**Cordless robotic pool cleaner**

**Who needs it and why**
- Our customer is a pool-equipment brand. Its dealers sell the cleaner to private pool owners and service it.
- Owners want clean floors, walls and waterline without a mains cable in the water.

**What it must do**
- Brush and vacuum a strip at least 300 mm wide, to within 50 mm of the foot of a wall.
- Travel at 0.45 m/s or more and steer itself along walls.
- Draw at least 280 L/min through a filter that stops 100 micron particles.
- Hold 1 kg of dirt in at least 4.5 L, emptied by hand without tools.
- Run for 6 h on a charge.
- Take Wi-Fi or Bluetooth commands while working under water.

**Limits**
- 610 mm long, 480 mm wide and 290 mm high at most, to fit the dealers' trolleys.
- 10.5 kg dry at most, since one person lifts it out.
- The place where it is lifted bears 200 N. So does any line fitted to it, because people pull on lines.

**Environment and safety**
- Treated pool water to 3.5 m deep, IP68, and sun between uses.
- No opening to a fast-turning blade passes the 8.6 mm finger probe, even with the filter out.
- It must not run its drives dry.

**Must fit**
- The brand's present charger: 21 V, 2.9 A, with a 5.5 x 2.5 mm plug. Full within 8 h.

**Service**
- Dealers change worn brushes, tyres and other running parts with hand tools, without opening anything watertight.

**Volume and making**
- 20,000 a year.
- The maker is a plastics moulder with bench assembly.
- Its moulds may have side slides, but no unscrewing or collapsing cores.

**Design reasoning**

**What the brief comes down to**

- 3.5 m of water is 0.34 bar. I design and test the dry space at 0.5 bar.
- The charger's 21 V is five lithium-ion cells at 4.2 V.
- On a wall, grip must carry the weight in water. That weight and the force pressing the robot on are the main design problem.

**Design decisions**

1. **Brush ahead of the wheels.**
   - A roller between the tracks, behind the front axle, would touch the floor at least 88 mm from the wall: 44 mm of tyre, 5 mm of axle and 39 mm of roller. In line with the wheels it would take the axle's place.
   - Ahead of everything, a 78 mm roller touches the floor 39 mm from the wall. It is 360 mm long.

2. **A hinged brush head.**
   - With a fixed roller, a 5 mm hump under the front wheels lifts the brush by 5 x 434/328 = 6.6 mm, clear of the floor.
   - The head therefore swings about the front axle, 2 degrees up and 18 down.
   - With the head level, a spring gives 2.8 N at 46 mm, so 2.8 x 46/106 = 1.2 N at the roller, on floor and wall alike.

3. **The brush has its own motor.**
   - A belt from one track would stop the brush whenever that side stops to steer.
   - A sealed 12 W gearmotor inside the roller core gives 0.5 N m, or 13 N at the fins. At 200 rpm the fins move at 0.82 m/s, faster than the robot travels.

4. **The dirt's way past the hinge.**
   - A bellows between head and body would fold and collect leaves.
   - A funnel behind the roller instead ends in a tunnel, which the front axle crosses just below its roof, so the dirt passes under the axle. Its floor curves about that axle, so it stays close to the tunnel's sill as the head swings.
   - The tunnel rises into the basket. A 2 mm silicone flap shuts the inlet when the flow stops.

5. **The pump presses the robot on.**
   - An outlet at the tail would push the robot along but not hold it. The impeller stands upright and throws the water out of the lid.
   - At 320 L/min through a 59 mm bore the water leaves at 1.95 m/s, which gives 1000 x 0.00533 x 1.95 = 10 N.

6. **Foam sets the weight in water.**
   - Ten closed-cell foam floats displace about 2 L. They bring the weight in water to an estimated 0.42 kg, or 4.1 N.
   - On a wall the roller takes 1.2 N of the jet's 10 N, so the tyres need a friction of 4.1/8.8 = 0.47. Without the foam the weight would be about twice the jet's force.
   - One float stands on the left alone, against the weight of the roller's motor.

7. **Two motors drive four wheels.**
   - Each side has a 12 W gearmotor of 260 rpm and 0.45 N m. Directly on a 156 mm wheel it would run at 2.1 m/s.
   - A 14-tooth pinion in a 56-tooth ring inside the wheel gives 4:1. That allows 65 rpm; the wheel is rated at 62 rpm, or 0.50 m/s, and at 1.6 N m, which is 1.8 N m less a tenth for friction.
   - Both sides together push with 2 x 1.6/0.078 = 41 N. Jet and weight press with only 14 N, so the tyres slip first.
   - At the 3.6 N m peak a tooth carries 3.6/0.042 = 86 N. Over 7.5 mm of shared width, with a form factor of 0.3, that is 86/(7.5 x 1.5 x 0.3) = 25 MPa in acetal.
   - A lugged belt drives the front wheel at 32:18 = 1.78. The tyres' ratio is 78:44 = 1.77, so they do not fight.
   - The belt is moulded 2.5 mm short over twelve turns of cord. That gives about 30 N in each run and needs no tensioner.

8. **One dry box.**
   - Separate pods would each need a cover joint and sealed leads. One box of PBT-GF30 holds the battery, the board, both drive motors and the pump motor.
   - Lip seals close the three shafts, with two on the pump's. At 0.5 bar the cover lifts with about 1.7 kN, or 80 N for each of 21 screws.
   - A valve opens outward at 0.25 bar if a cell vents. The box is made for 0.5 bar and could burst before a valve of 0.6 bar opened. The air inside gains only 1.01 x 40/293 = 0.14 bar when the sun warms it from 20 to 60 °C, which leaves the valve shut; its flow when a cell vents has to be tested.

9. **Battery.**
   - Three cells of 5 Ah in parallel hold 278 Wh, which is 5 h at 55 W. Four hold 370 Wh, which is 6.7 h.
   - The pack lies low, between the rear wheels.

10. **Radio on the surface.**
    - Water blocks the signal. The antenna rides in a float on a 4 m tether, which the model draws shorter, and the tether's connector hangs below as a keel.

11. **Climbing out of the corner.**
    - The chassis's tail is round about the rear axle and 3.3 mm inside the tyres, so the tyres stay down as the robot tips up the wall.

**Making**

- At this volume nearly all shaped plastic pieces are injection moulded. The walls of shells and chassis are 2.5 mm, those of the dry box 3.5 mm. Most upright faces have 0.6 to 1 degree of draft, and leaning shut-offs have about 3.5.
- With no unscrewing cores, screws form their own threads in plain cored holes.
- ASA serves most pieces in the sun, ABS the chassis, PP the basket, acetal the wheels and gears.
- Half laps place the two shells. Their screw holes have 1 mm of play, because bosses 250 mm apart on two mouldings can differ by almost that.
- Foam floats are sawn. Squeegee and roller core are extruded. Axles are turned from 316 stainless steel.
- Bought: motors, battery, seals, plain bushes, sensors, M8 connectors, buttons, filter mesh of 75 micron, screws.

**Leads**

- Both ultrasonic sensors, the roller and the tether plug into sealed sockets on the box's cover. The box is therefore shut and leak-tested by itself.
- The roller's lead is held in two slotted ribs, off the tyre and belt, with slack at the pivot.

**Assembly and service**

1. Fit seals, motors, battery and board in the box; close it and test at 0.5 bar from outside, which keeps the valve shut.
2. Add impeller and duct; screw the box into the chassis.
3. Build the brush head and hang it on the front axle, under its spring.
4. Add floats and basket; plug in the leads and close the shells.
5. Fit axle plates and pinions. Lay each belt round its wheels on the bench and slide the whole track on.

For service, a track comes off after the wheel cover, the hub cap and two axle screws. The brush comes out after three screws in each cheek. The box stays shut.

**Check against the brief**

- Strip 300 mm: met, 342 mm at the fins' full height. Wall foot 50 mm: met, 39 mm ahead and 213 - 171 = 42 mm at the side.
- Speed 0.45 m/s: 0.50 m/s by gearing; slip and drag to be tested.
- Steering along walls: one sensor looks ahead and one to the right; to be tested.
- Flow 280 L/min: designed for 320, to be tested. Filter 100 micron: missed at the inlet. The mesh is 75 micron, but the basket sits over the inlet with gaps of 0.3 to 0.8 mm, and the seal that they need isn't in the model yet.
- Dirt 4.5 L: met, about 5 L. Lid and basket lift out by hand.
- Walls and waterline: to be tested, since the weight in water is only worked out. With 1 kg of sand in the basket the robot stays on the floor, so there this is missed. Equal grip would need a jet of (4.1 + 6.1)/0.47 + 1.2 = 23 N and over three times the pump's power. Question to the buyer: how much dirt must it carry up?
- 6 h: to be tested. 370/55 = 6.7 h on a new pack, with the pump mostly at part speed and so below full flow, and 6 h until the cells have lost a tenth. Cells of 4.5 Ah would give 333/55 = 6.05 h, with no reserve for ageing. All motors at rated load draw 7 A (130 W) and empty the pack in 2.85 h. Question to the buyer: must 280 L/min last all 6 h, though 8 h on the charger give at most 429 Wh?
- Radio under water: to be tested.
- Size 610 x 480 x 290 mm: met, 551 x 426 x 256 mm. Mass 10.5 kg: met, 9.4 kg.
- 200 N at the handle: to be tested. Tether: its anchor in the shell holds 500 N; the shell round it, the connector and the float's end are to be tested.
- 3.5 m and IP68: each box is tested at 0.5 bar; long immersion to be tested.
- Finger probe 8.6 mm: met, 7.6 mm at most in the duct's slots and guard.
- Dry running: a water probe keeps all four motors still; to be tested with a wet film left on the probe.
- Sun and treated water: ageing to be tested, since chlorine attacks the acetal gears and sunlight the ABS chassis.
- Moulds: no thread is moulded. Whether side slides free every undercut has to be worked out with the toolmaker.
- Charging: 20/2.9 = 6.9 h for the 5 Ah cells plus the final taper; 8 h to be tested. The board's diode takes part of the 21 V, so how full the pack gets has to be worked out. Plug: met, the socket is 5.5 x 2.5 mm.
- Service without opening the box: met for brushes, tyres, belts, wheels and impeller; missed for the drive and pump motors, which are inside it, and for their shaft seals. The dealer gets the closed, tested box as an exchange part with axle plates and pinions on, since the pinions are pressed on outside the plates; its price has to be worked out.

**A box that could burst**

- The valve's flow when a cell vents is untested; if it is too small, the box could still burst. That test holds up the release, and so do the inlet's seal and the buyer's two answers. A pump for a jet of 23 N isn't in the model that follows.

design.py (build123d, millimetres) builds the pieces and their assembly, and ends with product, the parts list, where each made piece names the folder of its shop programs. Its other words: bodies: what moves as one, the first standing still; joins: how the copies of a body hold; joints: a tree, each at 0 in the pose drawn; after: joints that move first; holds_by: the pair that keeps a setting, or hand, or load; lifted: off the floor for this move; stops: copies that meet at the end of a range; couples: gears, screws, belts and cables; rolls: how it runs on the floor; springs: their two ends; cables: drawn only; order: each copy with the way it comes from, and how far; show: about six seconds of the product at work; comes_out: pulls right out; along: threaded on before the wire is fixed; limbs: a latch, tab or flap that bends as part of its piece; yearly: how many are made in a year; spec: the ratings, loads, sizes and flows of such a product; drives: what moves each axis; tools: tool points with their payload. Part 1 of 4:

FILE: design.py
"""Cordless pool robot with a front roller. x points to its left, y rearward from the front axle, z up from the floor."""
import math
from bisect import bisect
from functools import cache, partial
from itertools import accumulate

from build123d import *


SIDES = (1, -1)
WALL, RIB, DRAFT = 2.5, 1.6, 1
PILOT, GLASS = {2.9: 2.3, 3.5: 2.8, 4.2: 3.3}, 0.2  # cored holes for thread-forming screws, and what they take more in glass-filled plastic
BOSS_D, CLEAR_D = 7.4, 3.9  # boss and clearance hole of a 3.5 screw
ROOT, RIB_ROOT, BOX_ROOT = 1.2, 0.6, 1.8  # radii in the inside corners of walls, of ribs and of the sealed box's walls
SHUT = math.tan(math.radians(3.5))  # the lean of upright edges along which a mould's halves shut on each other

# Axles and tracks
WHEELBASE, REAR_R, FRONT_R = 328, 78, 44
BELT_X, BELT_W, BELT_T, BELT_PITCH, BELT_TEETH = 157.6, 15, 2, 12.5, 78
BELT_DRAW, CORD_W, CORD_T = 0.4, 12, 0.7  # the belt is this far inside its path all round, so 2.5 mm short: its cord pulls 30 N in each run
REAR_TEETH, FRONT_TEETH, GROOVE_DEPTH = 32, 18, 3
REAR_PITCH_R, FRONT_PITCH_R = (n * BELT_PITCH / math.tau for n in (REAR_TEETH, FRONT_TEETH))
PULLEY_X, FLANGE_X, WEB_X, TYRE_X = 156, BELT_X - 0.4, 173, 176  # the belt runs between the front pulley's flange and the rear wheel's web
REAR_TYRE_W, REAR_RIM_R, REAR_CHEVRONS = 36, 75, 66
FRONT_TYRE_W, FRONT_RIM_R, FRONT_CHEVRONS = 28, 41, 40
REAR_FACE_X, FRONT_FACE_X, COVER_R, DISH_R, DISH_DEPTH, STUD_R = 213, 205, REAR_RIM_R - 0.8, 57, 16, 56
MODULE, PRESSURE, PINION_TEETH, RING_TEETH, GEAR_W = 1.5, 25, 14, 56, 8
MOTOR_Z = REAR_R - MODULE * (RING_TEETH - PINION_TEETH) / 2
STUB_D, HUB_IN, HUB_OUT, BUSH_L = 12, 157.2, 186, 12
ROD_D, ROD_END, CLIP_X, WELL_X, WELL_R = 10, 183.3, 106.6, 183, 15.5
PLATE_IN, PLATE_OUT, PLATE_R, GUARD_R, GUARD_X, GUARD_ANGLE = 144.5, 154, 77, 88, 201, 34
STUB_END, STUB_TAIL, COLLAR_D, TAP_DEPTH, DRILL_DEPTH = HUB_OUT + 1.3, PLATE_IN - 13, 18, 11, 15
CLIP_D, CLIP_T, GROOVE_W = 8, 1, 1.1  # E-clip DIN 6799
STRETCH, BEAD_H, BEAD_W = 0.5, 0.8, 6  # a tyre is stretched over its rim, and its bead lies in a groove
DOG_R = 12  # three pegs of the front wheel enter its pulley here
SHAFT_BUSH_D, SHAFT_BUSH_L = 10, 7.5  # carries a drive's shaft in the axle plate, beside the pinion
PLATE_SCREWS = [(s * 32, z) for s in SIDES for z in (-16, 10)]  # from the rear axle

# Shells
SEAM_Y, RIM_Z, RIM_TILT, SPLIT_Z, SHELF_Z, SKIRT_Y, NOSE_TIP = 195, 217, 8.2, 48, 82, 34, -97.4
RIM = Pos(0, SEAM_Y, RIM_Z) * Rot(RIM_TILT, 0, 0)
# height at the seam, tilt, half width, reach and fullness ahead of the seam, reach and fullness behind it
HULL = [(44, 0, 145, 333, 4.4, 198, 4), (82, 0, 143, 299, 4.3, 182, 3.7), (118, 2.2, 138.5, 277, 4, 150, 3.1),
        (152, 4.4, 131, 255, 3.6, 118, 2.8), (186, 6.4, 121, 233, 3.3, 97, 2.5), (RIM_Z, RIM_TILT, 111, 211, 3.1, 86, 2.3)]
# middle, height, tilt, width, length and corner radius of the hump behind the handle
HUMP = [(322, 44, 0, 236, 156, 40), (322, 75, 0, 234, 154.5, 40), (322, 106, 0, 232, 152, 40), (323, 143, -3, 208, 136, 38), (328, 172, -8, 168, 106, 28)]
BARREL_R, BARREL_X = 72, 144
PAD_Y, PAD_TOP, PAD_X, PAD_DRAFT, PAD_R = (54, 233), 102, 147, 2, 4  # the side pads lean by PAD_DRAFT
MOUTH_R, MOUTH_Y = 91, (93, 178)
SENSOR_D, SENSORS = 16, [Location(Plane(at, x_dir=x, z_dir=z)) for at, x, z in (((0, -39, 160), (1, 0, 0), (0, -1, 0)), ((-101, 24, 160), (0, -1, 0), (-1, 0, 0)))]
LABEL = Pos(0, -75.5, 110) * Rot(48.5, 0, 0)
COLLAR, COLLAR_Y, LOOP_REACH, LOOP_R, GRIP_W = 34, 13, 144, 520, 22  # the handle's bar bows rearward on LOOP_R
HANDLE_RIBS = range(-60, 61, 20)
TAIL_Z, TAIL_R = 60, 74.7  # the chassis's tail is round about the rear axle, 3.3 inside the tyres
LAP, LIP, LAP_PLAY, LAP_Y, LAP_TOP = 3.5, 1.15, 0.2, (59, 228), 178  # half laps where shells and chassis meet
HANDLE_SCREWS = [(s * x, y) for s in SIDES for x, y in ((99, 10), (45, 70))]  # in the rim's plane
SHELF_SCREWS = [(s * 100, -38, SHELF_Z) for s in SIDES]
FRONT_PILLARS = [(s * 123, 172, 138) for s in SIDES]
REAR_PILLARS = [(s * x, y, z) for s in SIDES for x, y, z in ((121, 228, 138), (60, 388, 108))]
SHELL_PLAY = 1  # round the shells' screws and bosses, which stand up to 250 apart; the half laps set the shells
BUMPER_Y, BUMPER_Z, BUMPER_H, BUMPER_X, BUMPER_T = (68, 214), 59, 30, (194, 202), 4.2
PANEL_Y, PANEL_Z = 345, 164
GRIP_AT, GRIP_D, TETHER_Z, GRIP_WALL = (114, 346), 16, 149.6, 3
LEDGE_X, LEDGE_Y, LEDGE_Z, LEDGE_R, LEDGE_RISE = 178, (55, 222), 21, 32, 77  # the guard over a belt's lower run; its tail curls up by LEDGE_RISE degrees
PILL = Pos(44.5, 34.5) * Rot(0, 0, -47)  # a dent in each flank, behind the front wheel

# Lid and bail, in the rim's plane
LID_MID, LID_HALF, LID_REACH, LID_FULL = -58, 102, 146, 2.7
LID_ROWS = [(0, 0), (1.6, 5.5), (5, 11), (11, 15.5), (20, 18.5), (36, 20.5), (58, 22), (84, 22.7)]  # inset, height
SPOUT = [(14, 15, -4, 52), (21.5, 20.5, -5, 42.5), (27, 25.5, -8, 36), (31, 32, -14, 32)]  # middle, height, tilt, radius
GATE_FLAT, GRILLE_BARS, GRILLE_RINGS = 0.5, 8, (6.5, 18)
BAIL_W, BAIL_FLOOR, PIVOT_Y, PIVOT_H, BAIL_SWING = 19, 2.6, -50, 11, 110
HOOK_X, HOOK_T, PIN_HOLE, PIVOT_BORE = 92.3, 3.4, 4, 4.4
STUD_Y, GROMMET_HOLE, GROMMET_T = 78, 6, 1.5  # a stud under the folded bail plugs into a grommet in the lid
LID_PEGS = [(s * x, y) for s in SIDES for x, y in ((74, -161), (90.5, 7))]
LID_VENTS = [(-41, -187), (0, -195), (41, -187)]

# Chassis
FLOOR_Z, DECK_Z, NOSE_X, NOSE_Y, BULKHEAD_Y, GATE_Y = 15, 21, 112, -28, -61, 191  # the sprue stands on a dimple in the floor
INLET_Y, INLET_L, INLET_W, THROAT_Z = 64, 104, 22, 66
TUNNEL_X, TUNNEL_Z, SILL_Y, SILL_Z, RISER_Z = 55.6, 52.4, -6, 12.6, 60  # the tunnel leads from the head's funnel, under the front axle, to the basket
DRAIN_X, DRAIN_Y, FLAP_L, FLAP_W, FLAP_EDGE, FLAP_SCREWS = 112, 102, 116, 45, 6, (-44, 0, 44)
FLAP_Y, FLAP_CORNER, FLAP_HOLE, LEAD_HOLE = INLET_Y + 21, 5, 5.4, (121, -3)
STRIP, FLAP_T, FLAP_GAP = (100, 7, 2), 2, 1.6  # the strip squeezes the flap to this gap
BASKET_R, BASKET_REAR, BASKET_WALL, KEYHOLE_R = 88.5, 233, 1.8, 45
BAR_D, BAR_Y, BAR_Z, BAR_HALF, BAR_HOLE = 10, 130, 186, 86.05, 10

# Trim floats bring the weight under water down to 0.4 kg, shared by both axles and the roller; the jet presses with 10 N, so the tyres hold it on a wall
END_TRIM, SIDE_TRIM, CORNER_TRIM, TRIM_BEVEL, TRIM_PEG = (59, 91, 53), (118, 34, 78), (42, 38, 104), 12, 24
TAIL_TRIM_L, TAIL_TRIM = 68, [(0, 0), (5, 0), (27, 22), (27, 59), (0, 59)]
CAP_TRIM_L, CAP_TRIM = 338, [(-126.2, 84.5), (-107.6, 84.5), (-108.3, 97), (-123.3, 97)]
ROLLER_TRIM_D, ROLLER_TRIM_L = 40, 206
END_PEGS, SIDE_PEGS, CORNER_PEGS = [(s * 16, 0) for s in SIDES], [(s * 22, 0) for s in SIDES], [(s * 11, 0) for s in SIDES]

# Sealed box and pump
BOX_TOP, BOX_WALL, FLANGE, FLANGE_T, PUMP_Y = 104, 3.5, 13, 4.4, 221
BOX_PLAN = [(29, PUMP_Y - 29, 28.5), (29, 250, 16), (115, 250, 10), (128, 300, 30), (128, 368, 10)]  # x, y, corner radius
LOBE_R, DUCT_FEET = 38, range(45, 360, 90)
DUCT_SCREWS = [(LOBE_R * math.cos(math.radians(a)), PUMP_Y + LOBE_R * math.sin(math.radians(a))) for a in DUCT_FEET]
BOX_SCREWS = [(0, PUMP_Y - LOBE_R), *((s * x, y) for s in SIDES for x, y in ((LOBE_R, PUMP_Y), (45, 241), (76, 241), (120, 247), (130, 272), (112, 377), (68, 377), (23, 377)))]
FLANK_SCREWS = [(s * 136.5, y) for s in SIDES for y in (309, 347)]  # these go in from below
BOX_FEET, BOX_SLIDE_Y = [(0, 232), (100, 355), (-100, 355)], (289, 365)
COVER_TOP = BOX_TOP + BOX_WALL
MOTOR_X, MOTOR_PAD, MOTOR_PCD, SHAFT_D, SHAFT_FLAT, SEAL_D, SEAL_W = 122.5, 5, 28, 8, 7, 16, 7
PUMP_Z, IMPELLER_Z, IMPELLER_H, IMPELLER_R, BLADES, DUCT_TOP = 160, 194, 18, 29, 5, 245
DUCT_Z, DUCT_FOOT, DUCT_SLOTS, SLOT_H, GUARD_RINGS = COVER_TOP + 12, 3, 20, 69, (4.5, 13, 21.5)  # no gap passes a child's finger of 8.6 mm
DUCT_SLANT = -6.7  # the duct's top follows the inside of the lid's outlet
BLADE = [(6, 4, 6.5), (31, 17, 6.5)]  # radius, half chord and half rise of a blade's root and tip
DRIVE_CASE, PUMP_CASE = [(36, 33), (35, 44), (30, 6)], [(42, 8), (41, 64), (42, 8)]  # diameter and length of each step
BATTERY, BATTERY_Y, PAD_CORNER = (226, 47, 76), 278.6, 3
LEAD_SOCKETS = {"front sensor": (100, 334, -90), "side sensor": (-115, 313, -90), "roller": (115, 313, -90), "tether": (-100, 334, 90)}  # x, y, and the way that the plug points
PLUG_BEND, PLUG_ARM, PLUG_THREAD, SOCKET_HEAD, VALVE_AT = 19, 24, 6.5, 3, (-112, 352)  # M8 connectors, IEC 61076-2-104
PLUG_R = 5  # the angled plug passes the M16 nuts of the sensors and of the tether's anchor
SOCKET_X, MODE_X, PROBE_D = 58, 29, 8
END_TRIMS = [Pos(s * 46, 289.5, COVER_TOP + 9) * Rot(0, 0, 90 * s) for s in SIDES]
SIDE_TRIMS = [Pos(s * 114, DRAIN_Y + 1, 27) * Rot(0, 0, 90) for s in SIDES]
TAIL_TRIMS = [Pos(x, BOX_PLAN[-1][1], BOX_TOP) * Rot(-DRAFT, 0, 0) * Pos(0, 0, -73.5) for x in (-103, 0, 103)]
CORNER = Pos(113, 200, FLOOR_Z + WALL)  # this float stands on the left alone, against the weight of the roller's motor
BOARD, BOARD_Y, BOARD_Z, BOARD_T = (184, 54), 330, 94, 1.6
BOARD_HOLES, BOARD_NOTCH = [(s * 87, y) for s in SIDES for y in (-22, 22)], (4, 9, 10)  # notch: x, width, depth
PLUGS = {"battery": (-20, -21), "pump": (28, -21), "roller": (-72, -22), "side sensor": (72, -22), "tether": (72, 22),
         "right drive": (27, 22), "panel": (0, 22), "left drive": (-27, 22), "charger": (-48, 22), "probe": (48, 22), "front sensor": (-70, 22)}  # on the board, which hangs face down

# Brush head
ROLLER_Y, ROLLER_R, FINS, RING_L, RINGS, SLEEVE_R, CORE_R, CORE_BORE_R = -106, 39, 14, 36, 10, 26, 23, 20.5
ROLLER_HALF = RING_L * RINGS / 2
HOOD_R, HOOD_X, CHEEK_X, HOOD_LIP, HOOD_EDGE = 44.5, 184.5, 196, 73, (-59, 21)
CHEEK_SCREWS = [(-115, 73), (-77, 61), (-57, 25)]
CAP_Y, CAP_TOP, CAP_VENTS = -117, 101, (-158, -79, 0, 79, 158)
FIN_X, FIN_TOP, ARM_X, ARM_HUB_R, HEAD_UP, HEAD_DOWN = 64, 104, 114, 10, 2, 18
WING, WING_RIBS = Pos(0, -70, 60) * Rot(14, 0, 0), (132, 146, 160)
CLIP_RIBS, CLIP_Z = WING_RIBS[1:], 44  # two ribs of the left wing keep the roller's lead off the tyre and the belt
FUNNEL, FUNNEL_Z, FUNNEL_LIP, FLOOR_T = [(174, -57), (52, -35), (52, -6)], 47.8, -62, 2  # half of its plan, from the hood's back to the front axle
SPRING_Y, SPRING_D, SPRING_WIRE, SPRING_COILS, SPRING_FREE = -46, 16, 1, 18, 51  # 2.8 N, which press the roller on with 1.2 N on floor and wall alike and leave the front wheels down
SPRING_L = SHELF_Z - WALL - FUNNEL_Z
JOURNAL_D, ROLLER_MOTOR_X, ROLLER_CASE_L = 20, 58, 110
STOP_D, STOP_X = 5, ROLLER_MOTOR_X - 21  # a pin across the core keeps the motor in its socket

FLOAT_R, FLOAT_L, FLOAT_WALL, FLOAT_PIN_Y, RADIO = 15, 84, 1.6, 39, (48, 24)
ANCHOR_D, ANCHOR_BACK, TETHER_D = 9, 10.6, 5  # a collar on the tether bears on the inside of the float's wall
FLOAT, COUPLING = Pos(-102, 638, FLOAT_R) * Rot(0, 0, -30), Pos(-4, 592, 6.5) * Rot(0, 0, -45)


def rod(d0, d1, a, b):
    """A round bar from a to b, d0 across at a and d1 at b."""
    a, b = Vector(a), Vector(b)
    plane = Plane(a, z_dir=b - a)
    return Solid.make_cylinder(d0 / 2, (b - a).length, plane) if d0 == d1 else Solid.make_cone(d0 / 2, d1 / 2, (b - a).length, plane)


def post(d, x, y, z0, z1, draft=0.6):
    """An upright pin or boss, d across at z0, that grows by its draft toward z1."""
    return rod(d, d + 2 * abs(z1 - z0) * math.tan(math.radians(draft)), (x, y, z0), (x, y, z1))


def pilot(screw, a, b, more=0.0):
    """The cored hole for a thread-forming screw, from its mouth a to its floor b."""
    mouth_d = PILOT[screw] + 0.1 + more
    return rod(mouth_d, mouth_d - 2 * (Vector(b) - Vector(a)).length * math.tan(math.radians(0.6)), a, b)


def slab(x0, x1, y0, y1, z0, z1):
    (x0, x1), (y0, y1), (z0, z1) = sorted((x0, x1)), sorted((y0, y1)), sorted((z0, z1))
    return Solid.make_box(x1 - x0, y1 - y0, z1 - z0, Plane((x0, y0, z0)))


def figure(corners):
    """A flat face through corners (x, y) or (x, y, radius)."""
    face = Face(Wire.make_polygon([c[:2] for c in corners]))
    for x, y, r in (c for c in corners if len(c) > 2 and c[2]):
        face = face.fillet_2d(r, [face.vertices().sort_by_distance((x, y, 0))[0]])
    return face if face.normal_at().Z > 0 else -face


def both(corners):
    """The corners of a figure that is the same on both sides of x = 0."""
    return [*corners, *((-c[0], *c[1:]) for c in corners[::-1])]


def oblong(w, l, r, x=0, y=0):
    return figure([(x + a * w / 2, y + b * l / 2, r) for a, b in ((1, -1), (1, 1), (-1, 1), (-1, -1))])


def grown(face, by):
    if not by:
        return face
    face = Face(face.outer_wire().offset_2d(by))
    return face if face.normal_at().Z > 0 else -face


def upright(face, z0, z1, draft=0.0):
    """A flat face, set at z0 and carried to z1; it narrows on the way by its draft."""
    solid = Solid.extrude(Pos(0, 0, z0) * face, (0, 0, z1 - z0))
    flanks = [f for f in solid.faces() if abs(f.normal_at().Z) < 0.5]
    return solid.draft(flanks, Plane((0, 0, z0), z_dir=(0, 0, z1 - z0)), draft) if draft else solid


def seat(face, mouth_z, floor_z, land):
    """A cored seat: true to size for land at its floor, and drafted from there to its mouth."""
    z = floor_z + math.copysign(land, mouth_z - floor_z)
    return upright(face, z, floor_z) + upright(face, z, mouth_z, -0.7)


def across(face, x0, x1):
    """A flat face read as (y, z), carried from x0 to x1."""
    return Solid.extrude(Plane.YZ.offset(x0) * face, (x1 - x0, 0, 0))


def spun(corners):
    """A figure of (radius, z) turned about z."""
    return Solid.revolve(Plane.XZ * figure(corners), 360, Axis.Z)


def rib(a, b, z0, z1, t=RIB):
    """A drafted rib from a to b, t thick at its root z0."""
    a, b = Vector(a), Vector(b)
    lean = abs(z1 - z0) * math.tan(math.radians(0.6))
    ends = [Pos(0, 0, z) * oblong((b - a).length - 2 * k, t - 2 * k, 0).outer_wire() for z, k in ((z0, 0), (z1, lean))]
    return Pos((a + b) / 2) * Rot(0, 0, math.degrees(math.atan2(b.Y - a.Y, b.X - a.X))) * Solid.make_loft(ends, True)


def blended(body, other, radius):
    """Two bodies as one, with a fillet where they meet."""
    joined, skins = (body + other).solid(), (body.shell(), other.shell())
    return joined.fillet(radius, [e for e in joined.edges() if all(skin.distance_to(e @ 0.4) < 0.001 for skin in skins) and e.center().Z > joined.bounding_box(optimal=False).min.Z + 3])


def edges_at(shape, z):
    """The edges that lie level at the height z."""
    return ShapeList(e for e in shape.edges() if all(abs((e @ t).Z - z) < 0.001 for t in (0, 0.4, 1)))


def eased(solid, z, radius):
    """A solid with its edges at the height z rounded."""
    return solid.fillet(radius, edges_at(solid, z))


def footed(solid, z, radius):
    """A wall, rib or boss from the level z on, with a fillet round its foot."""
    ground = slab(-400, 400, -400, 600, z, z + math.copysign(200, z - solid.center().Z))
    joined = (solid + ground).solid()
    return joined.fillet(radius, [e for e in edges_at(joined, z) if solid.distance_to(e @ 0.5) < 0.01]) - ground


def polar(r, angle):
    return r * math.cos(math.radians(angle)), r * math.sin(math.radians(angle))


def around(shape, count, start=0.0):
    return [Rot(0, 0, start + 360 * k / count) * shape for k in range(count)]


def along(place, x, y=0, z=0):
    return tuple((place * Pos(x, y, z)).position)


def level(y, z, tilt=0.0):
    return Pos(0, y, z) * Rot(tilt, 0, 0)


def bow(half, reach, full, count=8):
    """A smooth arch from x = half to x = -half that reaches out along y; full: 2 is an ellipse, more is squarer."""
    fine = [Vector(half * math.cos(t), reach * math.sin(t) ** (2 / full)) for t in (math.pi / 2 * (k / 300) ** 2 for k in range(301))]
    run = [0, *accumulate((b - a).length for a, b in zip(fine, fine[1:]))]
    spots = [(bisect(run, s := run[-1] * k / count) - 1, s) for k in range(count)]
    side = [fine[i] + (fine[i + 1] - fine[i]) * ((s - run[i]) / (run[i + 1] - run[i])) for i, s in spots]
    points = [*side, Vector(0, reach), *(Vector(-p.X, p.Y) for p in side[::-1])]
    step = math.copysign(run[-1] / count, reach)
    return Edge.make_spline(points, [Vector(0, step), Vector(0, -step)], parameters=list(range(len(points))), scale=False)


# The skin. Each body takes a wall: with one, it is the room that far inside.

@cache
def hull(way, wall=0.0):
    """The body ahead of the seam (way -1) or behind it (1). A room runs on past the seam."""
    sections = []
    for z, tilt, half, ahead, full_ahead, behind, full_behind in HULL:
        reach, full = (wall * 1.35 - ahead, full_ahead) if way < 0 else (behind - wall * 1.15, full_behind)
        arch = bow(half - wall * 1.04, reach, full)
        a, b, past = arch @ 1, arch @ 0, Vector(0, -(LAP + 1.5) * way)
        corners = [a, a + past, b + past, b] if wall else [a, b]
        sections.append(level(SEAM_Y, z, tilt) * Wire([arch, *(Edge.make_line(p, q) for p, q in zip(corners, corners[1:]))]))
    return Solid.make_loft(sections)


def above_rim(h):
    return RIM * slab(-400, 400, -500, 500, h, h + 300)


@cache
def side_pad(wall=0.0):
    """The raised field on each flank that the bumper stands on."""
    low, lean = SPLIT_Z - 8 - wall, math.tan(math.radians(PAD_DRAFT))
    side = figure([(PAD_Y[0] - 1 + wall, low), (PAD_Y[1] + 1 - wall, low), (PAD_Y[1] - wall, PAD_TOP - wall, 24 - wall), (PAD_Y[0] + wall, PAD_TOP - wall, 14 - wall)])
    front = figure(both([(PAD_X - wall + (SPLIT_Z - low) * lean, low), (PAD_X - wall - (PAD_TOP + 5 - SPLIT_Z) * lean, PAD_TOP + 5)]))
    pad = (across(side, -160, 160) & Solid.extrude(Plane.XZ * front, (0, 300, 0))).solid()
    return pad.fillet(PAD_R - wall, [e for e in pad.edges() if abs(e.center().X) > 100 and e.center().Z > low + 1])


@cache
def hump(wall=0.0):
    *flanks, (y, z, tilt, w, l, r) = HUMP
    rows = [(y, z - wall * (z < SPLIT_Z), tilt, w - 2.3 * wall, l - 2.3 * wall, r - wall) for y, z, tilt, w, l, r in flanks] + [(y, z - wall, tilt, w - wall, l - wall, r - wall)]
    solid = Solid.make_loft([level(y, z, tilt) * oblong(w, l, r).outer_wire() for y, z, tilt, w, l, r in rows])
    return solid.fillet(7 - wall, solid.faces().sort_by(Axis.Z)[-1].edges())


def barrel(wall=0.0):
    """The tunnel over the rear axle, which the two axle plates close."""
    r, low = BARREL_R - wall, SPLIT_Z - 6 - wall
    a, b = Vector(WHEELBASE - r, REAR_R + 2), Vector(WHEELBASE + r, REAR_R + 2)
    corners = [b, Vector(b.X + 1, low), Vector(a.X - 1, low), a]
    arch = Wire([Edge.make_three_point_arc(a, (WHEELBASE, REAR_R + r), b), *(Edge.make_line(p, q) for p, q in zip(corners, corners[1:]))])
    return across(Face(arch), -BARREL_X - wall, BARREL_X + wall)


def stadium(r):
    a, b = MOUTH_Y
    return Face(Wire([Edge.make_three_point_arc((-r, a), (0, a - r), (r, a)), Edge.make_line((r, a), (r, b)),
                      Edge.make_three_point_arc((r, b), (0, b + r), (-r, b)), Edge.make_line((-r, b), (-r, a))]))


def mouth():
    """The upright opening under the lid that the basket passes."""
    return upright(stadium(MOUTH_R), 160, 260)


def gable(r, z):
    """Round on top, with legs that spread on their way down."""
    x, y = polar(r, 12)
    foot = x + (y + 36) * math.tan(math.radians(12))
    corners = [(-x, y, z), (-foot, -36, z), (foot, -36, z), (x, y, z)]
    return Wire([Edge.make_three_point_arc((x, y, z), (0, r, z), (-x, y, z)), *(Edge.make_line(p, q) for p, q in zip(corners, corners[1:]))])


def peg_notches(way):
    """Notches in the edge of the mouth for the lid's pegs, ahead of the seam (way -1) or behind it (1), in the rim's plane."""
    toward = lambda x, y: math.degrees(math.atan2(MOUTH_Y[way > 0] - SEAM_Y - y, -x))
    return [Pos(x, y) * Rot(0, 0, toward(x, y)) * upright(oblong(14, 5.6, 2.7, 4.2), -WALL - 0.5, 1) for x, y in LID_PEGS if y * way > 0]


def sensor_pods(wall=0.0):
    """The brows over the sensor that looks ahead and the one that looks to the right."""
    brow = Solid.make_loft([gable(14.5 - wall * 0.8, -wall), gable(27 - wall * 1.1, -36)], True)
    brow = brow if wall else brow.fillet(3, brow.faces().sort_by(Axis.Z)[-1].edges().sort_by(Axis.Y)[1:])
    return [place * brow for place in SENSORS]


def nose_recesses(wall=0.0):
    """The field for the label, and the scoops before the sensors; with a wall, what they take from the room."""
    floor = LABEL * Pos(0, 0, -wall)
    field = Solid.make_loft([floor * oblong(56 + 2 * wall, 38 + 2 * wall, 5 + wall).outer_wire(),
                             Pos(0, 0, 12) * floor * oblong(64 + 2 * wall, 47 + 2 * wall, 8 + wall).outer_wire()], True)
    scoop = Rot(0, 0, 180) * Solid.make_loft([gable(11.5 + wall * 0.8, -wall), gable(20 + wall * 1.1, 30)], True)
    return [field, *(place * scoop for place in SENSORS)]


def skirt_edge(z, play=0.0):
    """The step behind a front wheel, where the front shell comes down to the chassis's low rim."""
    return SKIRT_Y - play + (SHELF_Z - z) * SHUT, z


def under_front_shell():
    return across(figure([(-160, 30), (210, 30), (210, SPLIT_Z), skirt_edge(SPLIT_Z), skirt_edge(SHELF_Z), (BULKHEAD_Y, SHELF_Z), (-100, 88), (-160, 88)]), -200, 200)


def lug(y, x0, x1, play=0.0):
    """The tab of the chassis that carries a leg of a bumper."""
    return across(figure([(y - 7 - play, SPLIT_Z - 2), (y + 7 + play, SPLIT_Z - 2), (y + 5.7 + play, BUMPER_Z + 9 + play, 5), (y - 5.7 - play, BUMPER_Z + 9 + play, 5)]), x0, x1)


def at_seam(way, wall, z0, z1, reach=LAP):
    """The room that far inside the skin, from the seam forward by reach."""
    strip = slab(-200, 200, SEAM_Y - reach, SEAM_Y, z0, z1)
    return (hull(way, wall) & strip) + (side_pad(wall) & strip)


def tongues():
    """The inner half of the chassis's rim, which rises into the shells on each flank and at the tail."""
    x, y = PAD_X - WALL + LIP / 2, WHEELBASE + BARREL_R + 0.5 - WALL + LIP / 2
    return [*(rib((s * x, LAP_Y[0]), (s * x, LAP_Y[1]), SPLIT_Z, SPLIT_Z + LAP, LIP) for s in SIDES), rib((-140, y), (140, y), TAIL_Z, TAIL_Z + LAP, LIP)]


def rebates():
    """What the shells leave free for the chassis's tongues: on the flanks, and at the tail."""
    flanks = oblong(2 * (PAD_X - LIP), LAP_Y[1] - LAP_Y[0] + 1, 0, 0, sum(LAP_Y) / 2)
    tail = oblong(281, 10, 0, 0, WHEELBASE + BARREL_R - 4.5 - LIP)
    return [upright(face, z, z + LAP + LAP_PLAY, DRAFT) for face, z in ((flanks, SPLIT_Z), (tail, TAIL_Z))]


def seam_rebate():
    return at_seam(-1, LIP, SPLIT_Z, LAP_TOP + LAP_PLAY, LAP + LAP_PLAY)


def screw_bosses(places, skin):
    """Bosses that rise from their seats to the skin, and their cored holes."""
    bosses = [post(BOSS_D, x, y, z, z + 70) & skin(WALL / 2) for x, y, z in places]
    return bosses, [pilot(3.5, (x, y, z), (x, y, z + 31)) & skin(WALL * 0.7) for x, y, z in places]


@cache
def front_room():
    with BuildPart() as room:
        add(hull(-1, WALL))
        add(above_rim(-WALL), mode=Mode.SUBTRACT)
        fillet(room.edges(Select.NEW).sort_by(SortBy.LENGTH)[-1], ROOT)
        add([side_pad(WALL), *sensor_pods(WALL)])
        add(nose_recesses(WALL), mode=Mode.SUBTRACT)
    return room.part


def make_front_shell():
    bosses, holes = screw_bosses(SHELF_SCREWS + FRONT_PILLARS, partial(hull, -1))
    ahead, right = sensor_pods()
    with BuildPart() as shell:
        add(blended(blended(hull(-1), ahead, 8), right, 8))
        fillet(shell.faces().sort_by(Axis.Z)[-1].edges().sort_by(SortBy.LENGTH)[-1], 3.5)
        add(side_pad() & slab(-200, 200, 0, SEAM_Y, 0, 200))
        add(nose_recesses(), mode=Mode.SUBTRACT)
        add([under_front_shell(), front_room(), mouth()], mode=Mode.SUBTRACT)
        add(rebates()[0], mode=Mode.SUBTRACT)
        add(seam_rebate(), mode=Mode.SUBTRACT)
        add(bosses)
        add(holes, mode=Mode.SUBTRACT)
        add([place * post(SENSOR_D + 0.3, 0, 0, -4, 1, 0) for place in SENSORS], mode=Mode.SUBTRACT)
        for s in SIDES:
            add(upright(oblong(7, 51, 2.6, s * FIN_X, -91.5), 80, 125), mode=Mode.SUBTRACT)  # slot for a fin of the hood
            add(lug(BUMPER_Y[0], s * 140, s * 150, 0.4), mode=Mode.SUBTRACT)
            notch = (RIM * Pos(0, PIVOT_Y, 0)).position.Y  # the bail's hook catches under the ledge ahead of this notch
            add(slab(s * 85, s * (HOOK_X + HOOK_T + 1), notch + 1, notch + 22, 195, 225), mode=Mode.SUBTRACT)
        add([RIM * notch for notch in peg_notches(-1)], mode=Mode.SUBTRACT)
        add(slab(-50, 50, -120, NOSE_TIP, 80, 100), mode=Mode.SUBTRACT)  # a flat for the gate
    return shell.part


def rear_body(wall=0.0):
    with BuildPart() as body:
        add(blended((hull(1, wall) - above_rim(-COLLAR - wall)).solid(), hump(wall), 10.5))
        if wall == WALL:
            fillet(body.faces().filter_by(Plane(RIM)).sort_by(Axis.Z)[-1].edges().sort_by(SortBy.LENGTH)[-1], ROOT)
        add(barrel(wall))
        if not wall:
            fillet([e for e in body.edges(Select.NEW) if e.center().Z > TAIL_Z], ROOT)
        add(side_pad(wall) & slab(-200, 200, SEAM_Y - wall, 300, 0, 200))
    return body.part


@cache
def rear_room():
    return rear_body(WALL)


def panel_window(by=0.0):
    return oblong(150 + 2 * by, 36 + 2 * by, 10 + by, 0, PANEL_Y)


def panel_collar():
    """Hangs from the hump's top, round the window, down to the box's console."""
    y, z, tilt, *_ = HUMP[-1]
    ceiling = level(y, z - WALL, tilt)
    collar = ceiling * footed(ceiling.inverse() * upright(panel_window(1.8), PANEL_Z - 12, 180, -DRAFT), 0, RIB_ROOT)
    return collar & hump(WALL / 2) & slab(-99, 99, 300, 400, PANEL_Z + 0.2, 180)


def deck_ribs():
    """Under the deck, on both sides of the two screws that carry the handle."""
    inside, ribs = hull(1, WALL / 2) - above_rim(-COLLAR - WALL / 2), []
    for x, y in (screw for screw in HANDLE_SCREWS if screw[1] > MOUTH_R / 2):
        at = (RIM * Pos(x, y, -COLLAR)).position
        radial = Pos(0, MOUTH_Y[1]) * Rot(0, 0, math.degrees(math.atan2(at.Y - MOUTH_Y[1], at.X)))
        ribs += [RIM.inverse() * radial * rib((MOUTH_R + 1.2, s * 6.5), (135, s * 6.5), 200, 179, 2.2) for s in SIDES]
    return [(RIM * footed(r, -COLLAR - WALL, RIB_ROOT)) & inside for r in ribs]


def over_tail():
    """The rear shell ends higher here, on the chassis's tail."""
    return across(figure([(WHEELBASE + 60 - TAIL_Z * SHUT, 0), (450, 0), (450, TAIL_Z), (WHEELBASE + 60, TAIL_Z)]), -300, 300)


def make_rear_shell():
    side_bosses, side_holes = screw_bosses([p for p in REAR_PILLARS if p[1] < WHEELBASE], partial(hull, 1))
    tail_bosses, tail_holes = screw_bosses([p for p in REAR_PILLARS if p[1] > WHEELBASE], hump)
    with BuildPart() as shell:
        add(rear_body())
        add([slab(-200, 200, 150, 450, 0, SPLIT_Z), over_tail(), rear_room(), mouth()], mode=Mode.SUBTRACT)
        add(rebates(), mode=Mode.SUBTRACT)
        add(at_seam(1, LIP + LAP_PLAY, SPLIT_Z + LAP + LAP_PLAY, LAP_TOP) - at_seam(1, WALL, SPLIT_Z, RIM_Z))  # the tongue under the front shell
        add([*side_bosses, *tail_bosses, panel_collar()])
        add([*deck_ribs(), post(GRIP_D + 11, *GRIP_AT, TETHER_Z, 139, 1) - barrel(WALL / 2) - hump(WALL / 2)])
        add([*side_holes, *tail_holes, upright(panel_window(), PANEL_Z, 185, -DRAFT)], mode=Mode.SUBTRACT)
        add([post(4.3, *tuple((RIM * Pos(x, y, -COLLAR - WALL / 2)).position)[:2], 172, 205, 0) for x, y in HANDLE_SCREWS], mode=Mode.SUBTRACT)
        add([post(GRIP_D + 6, *GRIP_AT, TETHER_Z - GRIP_WALL, 135, 1), post(GRIP_D + 0.2, *GRIP_AT, 140, 160, 0)], mode=Mode.SUBTRACT)  # seat of the tether grip's nut
        add([lug(BUMPER_Y[1], s * 140, s * 150, 0.4) for s in SIDES], mode=Mode.SUBTRACT)
    return shell.part


def loop(half, front, tail, reach, r):
    """A figure that narrows from half at its front to tail at its back, which bows out to reach; r rounds the rear corners."""
    y = reach - LOOP_R + math.sqrt(LOOP_R ** 2 - tail ** 2)
    corners = [(-tail, y), (-half, front), (half, front), (tail, y)]
    face = Face(Wire([Edge.make_three_point_arc(corners[-1], (0, reach), corners[0]), *(Edge.make_line(p, q) for p, q in zip(corners, corners[1:]))]))
    return face.fillet_2d(r, face.vertices().sort_by(Axis.Y)[-2:])


def handle_body(wall=0.0):
    """The collar round the back of the mouth, and the loop that it runs out into."""
    rows = [(-COLLAR - 2 * bool(wall), 123.5, LOOP_REACH, 101, 32), (-wall, 113.5, LOOP_REACH - 2, 97, 29)]  # height, half width, reach, half width there, radius
    solid = Solid.make_loft([Pos(0, 0, h) * loop(half - wall, -20 - wall, tail - wall, reach - wall, r - wall).outer_wire() for h, half, reach, tail, r in rows], True)
    return solid.fillet(max(5 - wall, 1), [e for e in solid.faces().sort_by(Axis.Z)[-1].edges() if e.center().Y > 0])


def hand_hole(wall=0.0):
    """31 mm wide below and 36 above, in the middle."""
    sections = []
    for h, half, reach, tail, ring in ((-COLLAR - 3, 94.5, LOOP_REACH - GRIP_W, 81, 102.5), (1, 96.5, LOOP_REACH - GRIP_W + 3, 83, 100)):
        crescent = (loop(half, 10, tail, reach, 16) - Face(Wire.make_circle(ring, Plane((0, -11, 0))))).face()
        crescent = crescent.fillet_2d(4.5, crescent.vertices().sort_by(Axis.Y)[:2])
        sections.append(Pos(0, 0, h) * grown(crescent, wall).outer_wire())
    return Solid.make_loft(sections, True)


def collar_wall():
    """Stands on the deck round the mouth, and shuts the handle's hollow off from the pump's suction."""
    ring = Pos(0, MOUTH_Y[1] - SEAM_Y) * spun([(92.4, 0), (95, 0), (94.6, -COLLAR), (92.8, -COLLAR)])
    return footed(ring, -WALL, ROOT) & slab(-99, 99, COLLAR_Y, 99, -COLLAR, 0)


def handle_vents():
    """They let the air out of every cell between the ribs: a slit along each side, and short ones across the ribs of the bar."""
    slits = [((s * 100.5, 50), (s * 94.3, 108)) for s in SIDES]
    slits += [((x - 3, y), (x + 3, y)) for x in HANDLE_RIBS[::2] for y in [LOOP_REACH - GRIP_W / 2 - x * x / (2 * LOOP_R)]]
    return [*(rib(a, b, 1, -WALL - 2, 1.4) for a, b in slits), *(post(2, x, y, -WALL - 0.5, 1, 0) for x, y in ((96, 17), (-96, 17), (0, STUD_Y + 7.4)))]


def make_handle():
    with BuildPart() as inside:
        add(handle_body(WALL / 2))
        add(hand_hole(WALL / 2), mode=Mode.SUBTRACT)
    with BuildPart() as room:
        add(handle_body(WALL))
        add(hand_hole(WALL), mode=Mode.SUBTRACT)
        fillet(room.edges(Select.NEW).filter_by_position(Axis.Z, -COLLAR / 2, 0), ROOT)
    ridges = [rib((s * 76, y), (s * 116, y), 0, -COLLAR - 2, 1.9) for s in SIDES for y in range(76, 115, 9)]
    ridges += [rib((x, 108), (x, LOOP_REACH + 5), 0, -COLLAR - 2, 1.9) for x in HANDLE_RIBS]
    with BuildPart() as handle:
        add(handle_body())
        add([hand_hole(), room.part], mode=Mode.SUBTRACT)
        add([rib((s * 88, COLLAR_Y), (s * 126, COLLAR_Y), 0, -COLLAR, 2.2) & inside.part for s in SIDES])  # the collar wall's ends
        fillet(handle.edges(Select.NEW).filter_by_position(Axis.Z, 1 - COLLAR, 0), RIB_ROOT)
        add([r & inside.part for r in (collar_wall(), *ridges)])
        add([post(BOSS_D, x, y, -COLLAR, -1.5) for x, y in HANDLE_SCREWS])
        add([pilot(3.5, (x, y, -COLLAR), (x, y, -WALL - 0.5)) for x, y in HANDLE_SCREWS], mode=Mode.SUBTRACT)
        add([RIM.inverse() * mouth(), RIM.inverse() * slab(-200, 200, 100, SEAM_Y + 0.1, 100, 300)], mode=Mode.SUBTRACT)
        add([*peg_notches(1), *handle_vents(), post(10, 0, STUD_Y, -1.1, 1, 2)], mode=Mode.SUBTRACT)
        add(slab(-99, 99, LOOP_REACH - 0.2, LOOP_REACH + 5, -COLLAR - 1, 0), mode=Mode.SUBTRACT)  # a flat for the gate
    return handle.part


def oval(inset, h):
    return Pos(0, LID_MID, h) * Wire([bow(LID_HALF - inset, way * (LID_REACH - inset), LID_FULL, 5) for way in SIDES])


@cache
def dome(wall=0.0):
    profile, rows = Edge.make_spline(LID_ROWS), []
    for k in range(13):
        at, along = profile @ (k / 12) ** 1.35, profile % (k / 12) ** 1.35
        rows.append(oval(at.X + wall * along.Y, at.Y - wall * along.X))
    return Solid.make_loft(rows)


def spout(wall=0.0):
    return Solid.make_loft([level(y, h - wall * (0.7 if r > SPOUT[-1][3] else -0.1), tilt) * Wire.make_circle(r - wall * 0.9) for y, h, tilt, r in SPOUT])


def bail_seam(by, lean=0.8):
    """All that lies inside the bail, less by; the wall leans in for draft."""
    return Solid.make_loft([oval(BAIL_W + by - lean, -10), oval(BAIL_W + by + lean, 40)], True)


def bail_recess(wall=0.0):
    """Where the bail lies in the lid. Its front face is the stop of the raised bail."""
    nose, lean = PIVOT_Y - (PIVOT_H - BAIL_FLOOR) - wall, math.tan(math.radians(13))
    low = BAIL_FLOOR - 0.4 if not wall else -5
    return across(figure([(nose + 0.1, low), (120, low), (120, 36), (nose - 25 * lean, 36), (nose - 0.1, PIVOT_H - 1)]), -120, 120) - bail_seam(0.5 + wall)


@cache
def lid_room():
    with BuildPart() as room:
        add([dome(WALL), spout(WALL)])
        add(bail_recess(WALL), mode=Mode.SUBTRACT)
        fillet(room.edges(Select.NEW).filter_by_position(Axis.Z, BAIL_FLOOR, 30), ROOT)
    return room.part


def grille():
    y, h, tilt, r = SPOUT[-1]
    top = level(y, h, tilt)
    with BuildPart() as bars:
        add([upright(oblong(2 * r - 3, 1.6, 0), -15, 15).rotate(Axis.Z, a) for a in range(0, 180, 360 // GRILLE_BARS)])
        add([spun([(k - 0.8, -15), (k + 0.8, -15), (k + 0.8, 15), (k - 0.8, 15)]) for k in GRILLE_RINGS])
        add(post(11.4, 0, 0, -15, 15, 0), mode=Mode.SUBTRACT)
    return (Pos(0, y, h) * bars.part) & (top * post(2 * r - 2, 0, 0, -3, -0.2, 0))


def make_lid():
    inner = LID_HALF - BAIL_W
    with BuildPart() as lid:
        add(blended(dome(), spout(), 10))
        add(bail_recess(), mode=Mode.SUBTRACT)
        fillet(edges_at(lid.part, BAIL_FLOOR - 0.4).filter_by(lambda e: e.center().Y > PIVOT_Y).sort_by(SortBy.LENGTH)[0], 0.8)
        add(lid_room(), mode=Mode.SUBTRACT)
        add(grille())
        add([post(2.5, x, y, 4, 20) for x, y in LID_VENTS], mode=Mode.SUBTRACT)
        add(slab(-60, 60, -220, LID_MID - LID_REACH + GATE_FLAT, -1, 9), mode=Mode.SUBTRACT)  # a flat for the gate
        for s in SIDES:
            add(slab(s * (inner - 0.3), s * (HOOK_X + HOOK_T + 1.3), PIVOT_Y - 8, PIVOT_Y + 23, -1, 3), mode=Mode.SUBTRACT)  # the bail's hook passes here
            add(across(figure([(PIVOT_Y - 4, PIVOT_H - 4, 3.5), (PIVOT_Y + 4, PIVOT_H - 4, 3.5), (PIVOT_Y + 4.4, 17.3), (PIVOT_Y - 4.4, 17.3)]), s * (inner - 7), s * (inner - 2)))
            add(rod(PIVOT_BORE, PIVOT_BORE, (s * (inner - 8), PIVOT_Y, PIVOT_H), (s * (inner + 1), PIVOT_Y, PIVOT_H)), mode=Mode.SUBTRACT)
        add([post(GROMMET_HOLE, 0, STUD_Y, -1, 3, 0), post(10, 0, STUD_Y, BAIL_FLOOR - 0.4 - GROMMET_T, -1, 2)], mode=Mode.SUBTRACT)
        add(slab(-20, 20, STUD_Y + 6.6, 99, -1, 3), mode=Mode.SUBTRACT)  # a fingertip gets under the bail here
        add([rod(3, 4.8, (x, y, -5), (x, y, 0.5)) for x, y in LID_PEGS])
        add([post(4.8, x, y, 0.5, 20) & dome(WALL / 2) for x, y in LID_PEGS if y < 0])
    return lid.part


def bail_reach():
    """What the bail takes of the dome, seen from the side; its ends are round about the pivot."""
    r, rear = PIVOT_H - BAIL_FLOOR, LID_MID + LID_REACH - 2.4 * GATE_FLAT  # a flat for the gate
    return across(figure([(PIVOT_Y - r, BAIL_FLOOR, r - 0.1), (rear, BAIL_FLOOR), (rear, PIVOT_H + r), (PIVOT_Y - r, PIVOT_H + r, r - 0.1)]), -150, 150)


def bail_blank():
    inner, catch = LID_HALF - BAIL_W, -WALL - 0.3
    hook = figure([(PIVOT_Y + y, h, *k) for y, h, *k in ((2.7, 17), (3, catch, 0.5), (-2.4, catch), (-4, catch - 1.2), (-4, catch - 3.6, 1), (7.4, catch - 3.6, 5), (7.9, 17))])
    with BuildPart() as room:
        add(dome(WALL))
        add(bail_seam(-WALL, -0.5), mode=Mode.SUBTRACT)
        fillet(room.edges(Select.NEW).filter_by_position(Axis.Z, BAIL_FLOOR, 30), RIB_ROOT)
    with BuildPart() as bail:
        add(dome() & bail_reach())
        add([bail_seam(0), room.part], mode=Mode.SUBTRACT)
        for s in SIDES:
            add(rib((s * (inner + 6.2), PIVOT_Y - 5), (s * (inner + 6.2), PIVOT_Y + 6), 20, PIVOT_H - 4.4, 3) & dome(WALL / 2))  # second bearing of the pin
            add(across(hook, s * 90, s * 100) & rib((s * (HOOK_X + HOOK_T / 2), PIVOT_Y - 9), (s * (HOOK_X + HOOK_T / 2), PIVOT_Y + 9), 18, -8, HOOK_T) & (dome(WALL / 2) + slab(-99, 99, -99, 0, -9, 3)))
        add(Pos(0, STUD_Y) * spun([(0, -0.6), (1.6, -0.6), (2.3, 0.6), (2.3, 3.4), (2.45, 16), (0, 16)]) & (dome(WALL / 2) + slab(-9, 9, 60, 99, -9, 3)))
    return bail.part


def make_bail():
    inner, r = LID_HALF - BAIL_W, PIN_HOLE / 2
    with BuildPart() as bail:
        add(bail_blank())
        add([outward(s, inner, PIVOT_Y, PIVOT_H) * spun([(0, -2), (r, -2), (r, 8.2), (0, 8.2 + r * 0.6)]) for s in SIDES], mode=Mode.SUBTRACT)
    return bail.part


def make_bumper():
    """One shape for both sides, turned over. It stands on x = 0 with its middle at z = 0."""
    (ya, yb), (xa, xb), t, half = BUMPER_Y, [x - PAD_X for x in BUMPER_X], BUMPER_T, BUMPER_H / 2
    band = figure([(0, ya - t / 2), (xa, ya - t / 2, 13), (xb, yb + t / 2, 13), (0, yb + t / 2), (0, yb - t / 2), (xb - t, yb - t / 2, 9), (xa - t, ya + t / 2, 9), (0, ya + t / 2)])
    ends = [Plane.YZ.offset(x) * figure(both([(w - 0.4, -w - 11, w - 0.7), (w, 0), (w - 0.4, w + 11, w - 0.7)])).outer_wire() for x, w in ((0, 10), (4, 8.6))]
    foot = Solid.make_loft(ends, True) & Solid.extrude(Plane.XZ.offset(-20) * figure([(0, -25), (3.3, -25), (3.8, 0), (3.3, 25), (0, 25)]), (0, -40, 0))
    with BuildPart() as bumper:
        add([upright(band, 0, s * half, DRAFT) for s in SIDES])
        add(slab(-1, 2, 0, 300, -20, 20), mode=Mode.SUBTRACT)
        fillet([e for e in bumper.edges() if abs(abs(e.center().Z) - half) < 0.01 and e.center().X > 3], 1.5)
        for y in BUMPER_Y:
            add(Pos(0, y, 0) * foot)
            add(rod(10, 8.4, (3, y, 0), (19, y, 0)))
            add(pilot(4.2, (0, y, 0), (16, y, 0), GLASS), mode=Mode.SUBTRACT)
    return bumper.part


# The chassis and what stands in it

def tail_drum(wall=0.0):
    return rod(2 * (TAIL_R - wall), 2 * (TAIL_R - wall), (-250, WHEELBASE, REAR_R), (250, WHEELBASE, REAR_R))

@cache
def tub(wall=0.0):
    plan = figure(both([(NOSE_X + 0.7, NOSE_Y - 0.7, 16), (NOSE_X + 0.7, SKIRT_Y - 3.7, 3), (PAD_X + 0.6, SKIRT_Y - 3.7, 14), (PAD_X + 0.6, 244, 14), (141.6, 256, 14), (141.6, 415, 10)]))
    solid = upright(grown(plan, -wall), SHELF_Z + wall, FLOOR_Z + wall, DRAFT)
    solid = solid.fillet(7 - wall, solid.faces().sort_by(Axis.Z)[0].edges())
    return (solid & (slab(-200, 200, -60, WHEELBASE, 0, 100) + tail_drum(wall))).solid()


def tub_room():
    room = tub(WALL)
    drum = room.faces().sort_by_distance((0, WHEELBASE + TAIL_R, REAR_R - 20))[0]
    return room.fillet(ROOT, [e for e in drum.edges() if abs(e.center().X) > NOSE_X])


def tunnel(play=0.0, z0=FLOOR_Z + 1, z1=TUNNEL_Z):
    """The outside of the tunnel, from the nose to the back of the inlet; with play, that much larger."""
    x, rear = TUNNEL_X + play, INLET_Y + INLET_W / 2 + 3 + play
    return upright(figure(both([(x, NOSE_Y), (x, rear, 3 + play)])), z0, z1, DRAFT)


def tunnel_way():
    """The water's way through it: open below ahead of the sill, where the head's floor swings, and up a ramp at its end."""
    x, rear, roof = TUNNEL_X - 2.4, INLET_Y + INLET_W / 2 + 0.5, TUNNEL_Z - 2.2
    side = figure([(NOSE_Y - 2, FLOOR_Z - 4), (SILL_Y, FLOOR_Z - 4), (SILL_Y, FLOOR_Z), (rear - 20, FLOOR_Z + WALL, 20), (rear, FLOOR_Z + WALL + 20), (rear, roof - 1), (NOSE_Y - 2, roof)])
    way = (across(side, -60, 60) & upright(figure(both([(x, NOSE_Y - 2), (x - 1, rear + 1)])), 0, SHELF_Z)).solid()
    return way.fillet(ROOT, [e for e in way.edges() if abs(e.center().X) > x / 2 and e.center().Y > 0])


def under_ramp():
    rear = INLET_Y + INLET_W / 2 + 0.5
    return across(figure([(rear - 20, FLOOR_Z - 1), (rear, FLOOR_Z - 1), (rear, FLOOR_Z + 17.5), (rear - 1.5, FLOOR_Z + 17.5)]), -60, 60) & tunnel(-2.6, FLOOR_Z - 1)


def ledge_side(t, short=0.0):
    """The guard over a belt's lower run, seen from the side: t thick, and short by so much at both ends."""
    centre, rise = Vector(LEDGE_Y[1], LEDGE_Z + LEDGE_R), LEDGE_RISE - math.degrees(short / LEDGE_R)
    low, high = ([centre + Vector(*polar(LEDGE_R + s * t / 2, rise * k - 90)) for k in (0, 0.5, 1)] for s in SIDES)
    corners = [high[0], Vector(LEDGE_Y[0] + short, high[0].Y), Vector(LEDGE_Y[0] + short, low[0].Y), low[0]]
    return Wire([Edge.make_three_point_arc(*low), Edge.make_line(low[2], high[2]), Edge.make_three_point_arc(*high[::-1]), *(Edge.make_line(p, q) for p, q in zip(corners, corners[1:]))])


def ledge(s):
    rows = ((PAD_X - 8, 5.2, 0), (PAD_X + 4, 2.8, 0.2), (LEDGE_X, 2.1, 0.6))  # x, thickness, short
    return Solid.make_loft([Plane.YZ.offset(s * x) * ledge_side(t, short) for x, t, short in rows], True)


def over_ledge(p):
    return math.hypot(max(p.Y - LEDGE_Y[1], 0), p.Z - LEDGE_Z - LEDGE_R) < LEDGE_R


def spring_peg():
    r = SPRING_D / 2 - SPRING_WIRE - 0.15
    return spun([(r - 1.7, 0), (r, 0), (r - 0.1, 3.4), (r - 0.7, 4), (r - 1.6, 4)])


def flap_places():
    """Middle of the screw line of each drain flap, under the floor."""
    return [Pos(s * (DRAIN_X - FLAP_W / 2 + FLAP_EDGE), DRAIN_Y, FLOOR_Z) * Rot(0, 0, s * 90) for s in SIDES]


def swung(y, z, angle):
    """Where a point of the head goes when the head drops by angle."""
    p = Vector(0, y, z - FRONT_R).rotate(Axis.X, angle)
    return p.Y, p.Z + FRONT_R


def pillar(x, y, z, wall=0.0):
    return rod(12.6 - 2 * wall, 15.6 - 2 * wall, (x, y, z - wall * 1.25), (x, y, FLOOR_Z - 2 - wall))


def trim_pegs(place, pegs, root):
    """The pegs that a trim float is pushed onto; they rise from the height root."""
    return [post(4.6, *along(place, x, y)[:2], place.position.Z + TRIM_PEG, root) for x, y in pegs]


def shaft_notch():
    """In the rim of each flank, for a drive's shaft."""
    return Pos(WHEELBASE, MOTOR_Z - 7) * figure(both([(7, 0, 6), (7 + 20 * SHUT, 20)]))


def make_chassis():
    pillars, inside, cup = FRONT_PILLARS + REAR_PILLARS, hull(-1, WALL + 0.5), (BOSS_D + SHELL_PLAY) / 2
    shelf = (hull(-1, 1.5) & slab(-200, 200, BULKHEAD_Y, SKIRT_Y - 2, SHELF_Z, SHELF_Z + 1)).faces().sort_by(Axis.Z)[0]
    bulkhead = across(figure([(BULKHEAD_Y + y, *k) for y, *k in ((0, SHELF_Z - 1), (5, SHELF_Z - 1), (5, SHELF_Z), (2.8, SHELF_Z, ROOT), (2.2, 136), (0.6, 136))]), -120, 120) & inside
    with BuildPart() as chassis:
        add([tub(), rod(12, 24, (0, GATE_Y, SILL_Z), (0, GATE_Y, FLOOR_Z + 1))])
        add([ledge(s) for s in SIDES])
        fillet([e for e in chassis.edges(Select.NEW) if e.length > 5 and over_ledge(e @ 0.5)], ROOT)
        add(across(figure([(SILL_Y, SILL_Z), (INLET_Y - 12, FLOOR_Z), (INLET_Y - 12, FLOOR_Z + 1), (SILL_Y, FLOOR_Z + 1)]), -TUNNEL_X, TUNNEL_X))  # the sill
        add((slab(-200, 200, -99, 99, SHELF_Z - WALL, SHELF_Z) + footed(tub(), SHELF_Z - WALL, ROOT)) & Solid.extrude(shelf, (0, 0, -WALL - 2)))
        add([tub_room(), rod(10, 22, (0, GATE_Y, SILL_Z + WALL), (0, GATE_Y, FLOOR_Z + WALL + 1)), across(figure([skirt_edge(100, LAP_PLAY), skirt_edge(SPLIT_Z, LAP_PLAY), (420, SPLIT_Z), (420, 100)]), -200, 200)], mode=Mode.SUBTRACT)
        add((tail_drum() - tail_drum(WALL)) & upright(oblong(2 * BARREL_X, 60, 0, 0, WHEELBASE + TAIL_R), TAIL_Z, SPLIT_Z, DRAFT))
        add([*tongues(), bulkhead - nose_recesses(WALL + 0.5)[0], Pos(0, SPRING_Y, SHELF_Z - WALL) * Rot(180, 0, 0) * spring_peg()])
        add([pillar(*p) & (tub(WALL / 2) + slab(-140, 140, 50, 400, SPLIT_Z, 200)) for p in pillars] + [tunnel() & tub(WALL / 2)])
        fillet([e for e in chassis.edges(Select.NEW) if e.center().Z < TAIL_Z], ROOT)
        add(footed(upright(oblong(INLET_L + 4.6, INLET_W + 4.6, 8, 0, INLET_Y), TUNNEL_Z, RISER_Z, DRAFT), TUNNEL_Z, RIB_ROOT) & tunnel(z1=RISER_Z))
        add([Pos(*p) * spun([(cup, 0), (6.2, 0), (6.1, 3), (cup + 0.7, 3), (cup + 0.05, 2.3)]) for p in pillars])  # cups that lead the shells' bosses in
        add([rod(11, 12, (x, y, DECK_Z), (x, y, FLOOR_Z + 1)) for x, y in BOX_FEET])
        add([rib((x, 14), (x, 362), FLOOR_Z + 2, DECK_Z) for x in (-62, 62)] + [rib((-84, y), (84, y), FLOOR_Z + 2, DECK_Z) for y in (110, 160, 275, 320)])
        add([rib((-62, y), (62, y), FLOOR_Z + 2, DECK_Z) for y in (36, FLAP_Y - 3)])  # the basket seats on these ribs all round the tunnel
        for s in SIDES:
            gusset = figure([(BULKHEAD_Y + 1, SHELF_Z - 1), (NOSE_Y + 11, SHELF_Z - 1), (BULKHEAD_Y + 1, FIN_TOP + 2)])  # takes the fin's push when the head is lifted
            struts = [across(gusset, s * 60, s * 70) & rib((s * FIN_X, -70), (s * FIN_X, 0), SHELF_Z - 1, FIN_TOP + 2, 2.1),
                      rib((s * FIN_X, NOSE_Y - 2), (s * FIN_X, NOSE_Y + 12), FLOOR_Z + 1, SHELF_Z - 1, 3.5) & tub(WALL / 2),
                      [rib((s * (PAD_X - 11), y + k), (s * (PAD_X - 1), y + k), FLOOR_Z + 1, BUMPER_Z + 4, 2.2) & tub(WALL / 2) for y in BUMPER_Y for k in (-5.2, 5.2)],
                      rib((s * (NOSE_X - 2.4), -9), (s * (NOSE_X - 2.4), 9), FLOOR_Z + 1, SHELF_Z - 12, 5) & tub(WALL / 2)]  # the last is the seat of the front axle
            for strut in struts:
                add(strut)
                fillet([e for e in chassis.edges(Select.NEW) if e.length > 20], RIB_ROOT)
            add(rib((s * (ARM_X + 2), 14), (s * (ARM_X + 2), SKIRT_Y - 2), SHELF_Z - 1, FRONT_R + ARM_HUB_R, 3.4))  # stop of the dropped head
            add([lug(y, s * (PAD_X - WALL), s * PAD_X) for y in BUMPER_Y])
            add([rod(4.6, 4.6, (s * 140, y, BUMPER_Z), (s * 150, y, BUMPER_Z)) for y in BUMPER_Y], mode=Mode.SUBTRACT)
            add([rod(ROD_D + 0.2, ROD_D + 0.2, (s * 104, 0, FRONT_R), (s * 113.5, 0, FRONT_R)), rod(ROD_D + 0.2, ROD_D + 0.2, (s * 52.5, 0, FRONT_R), (s * 57, 0, FRONT_R))], mode=Mode.SUBTRACT)
            add(across(PILL * oblong(10, 5.4, 2.6), s * (PAD_X - 1.5), s * 150), mode=Mode.SUBTRACT)
            add(across(shaft_notch(), s * 130, s * 150), mode=Mode.SUBTRACT)
            add(upright(oblong(20, FLAP_L - 14, 6, s * (DRAIN_X + 3), DRAIN_Y), FLOOR_Z - 1, FLOOR_Z + 4), mode=Mode.SUBTRACT)
        add([place * rib((x, -15), (x, 17), FLOOR_Z - place.position.Z, 0, 2.4) for place in SIDE_TRIMS for x, _ in SIDE_PEGS])  # bars across the drains
        add([peg for place in SIDE_TRIMS for peg in trim_pegs(place, SIDE_PEGS, FLOOR_Z)] + trim_pegs(CORNER, CORNER_PEGS, FLOOR_Z + 1))
        add([place * post(6.2, x, 0, 9, 1) for place in flap_places() for x in FLAP_SCREWS])
        add([place * pilot(2.9, (x, 0, 0), (x, 0, 7.5)) for place in flap_places() for x in FLAP_SCREWS], mode=Mode.SUBTRACT)
        add([tunnel_way(), under_ramp(), upright(oblong(INLET_L, INLET_W, 6, 0, INLET_Y), TUNNEL_Z - 4, RISER_Z + 1, -DRAFT)], mode=Mode.SUBTRACT)
        add([pillar(*p, 2) for p in pillars] + [rod(7.4, 8, (x, y, DECK_Z - WALL), (x, y, FLOOR_Z - 1)) for x, y in BOX_FEET], mode=Mode.SUBTRACT)
        add([post(3.5 + SHELL_PLAY, x, y, z - 4, z + 1, 0) for x, y, z in pillars + SHELF_SCREWS] + [post(CLEAR_D, x, y, DECK_Z - 4, DECK_Z + 1, 0) for x, y in BOX_FEET], mode=Mode.SUBTRACT)
        add([post(GROMMET_HOLE, *LEAD_HOLE, SHELF_Z - 4, SHELF_Z, 0), post(11, *LEAD_HOLE, SHELF_Z - WALL + GROMMET_T, SHELF_Z + 1, 2)], mode=Mode.SUBTRACT)
        add(upright(oblong(12, 3.8, 0, LEAD_HOLE[0] + 6, LEAD_HOLE[1]), SHELF_Z - 4, SHELF_Z + 1), mode=Mode.SUBTRACT)  # the roller's lead is laid in through this slot
    return chassis.part


@cache
def basket_plan():
    """A horseshoe round the pump."""
    with BuildSketch() as plan:
        add(stadium(BASKET_R))
        add([oblong(300, 100, 0, 0, BASKET_REAR + 50), oblong(2 * KEYHOLE_R, 200, KEYHOLE_R - 1, 0, PUMP_Y - KEYHOLE_R + 100)], mode=Mode.SUBTRACT)
        fillet(plan.vertices().group_by(Axis.Y)[-1], 9)
    return plan.face()


@cache
def basket_body(wall=0.0, floor=0.0):
    return upright(grown(basket_plan(), -wall), 226, DECK_Z + floor, 0.8)
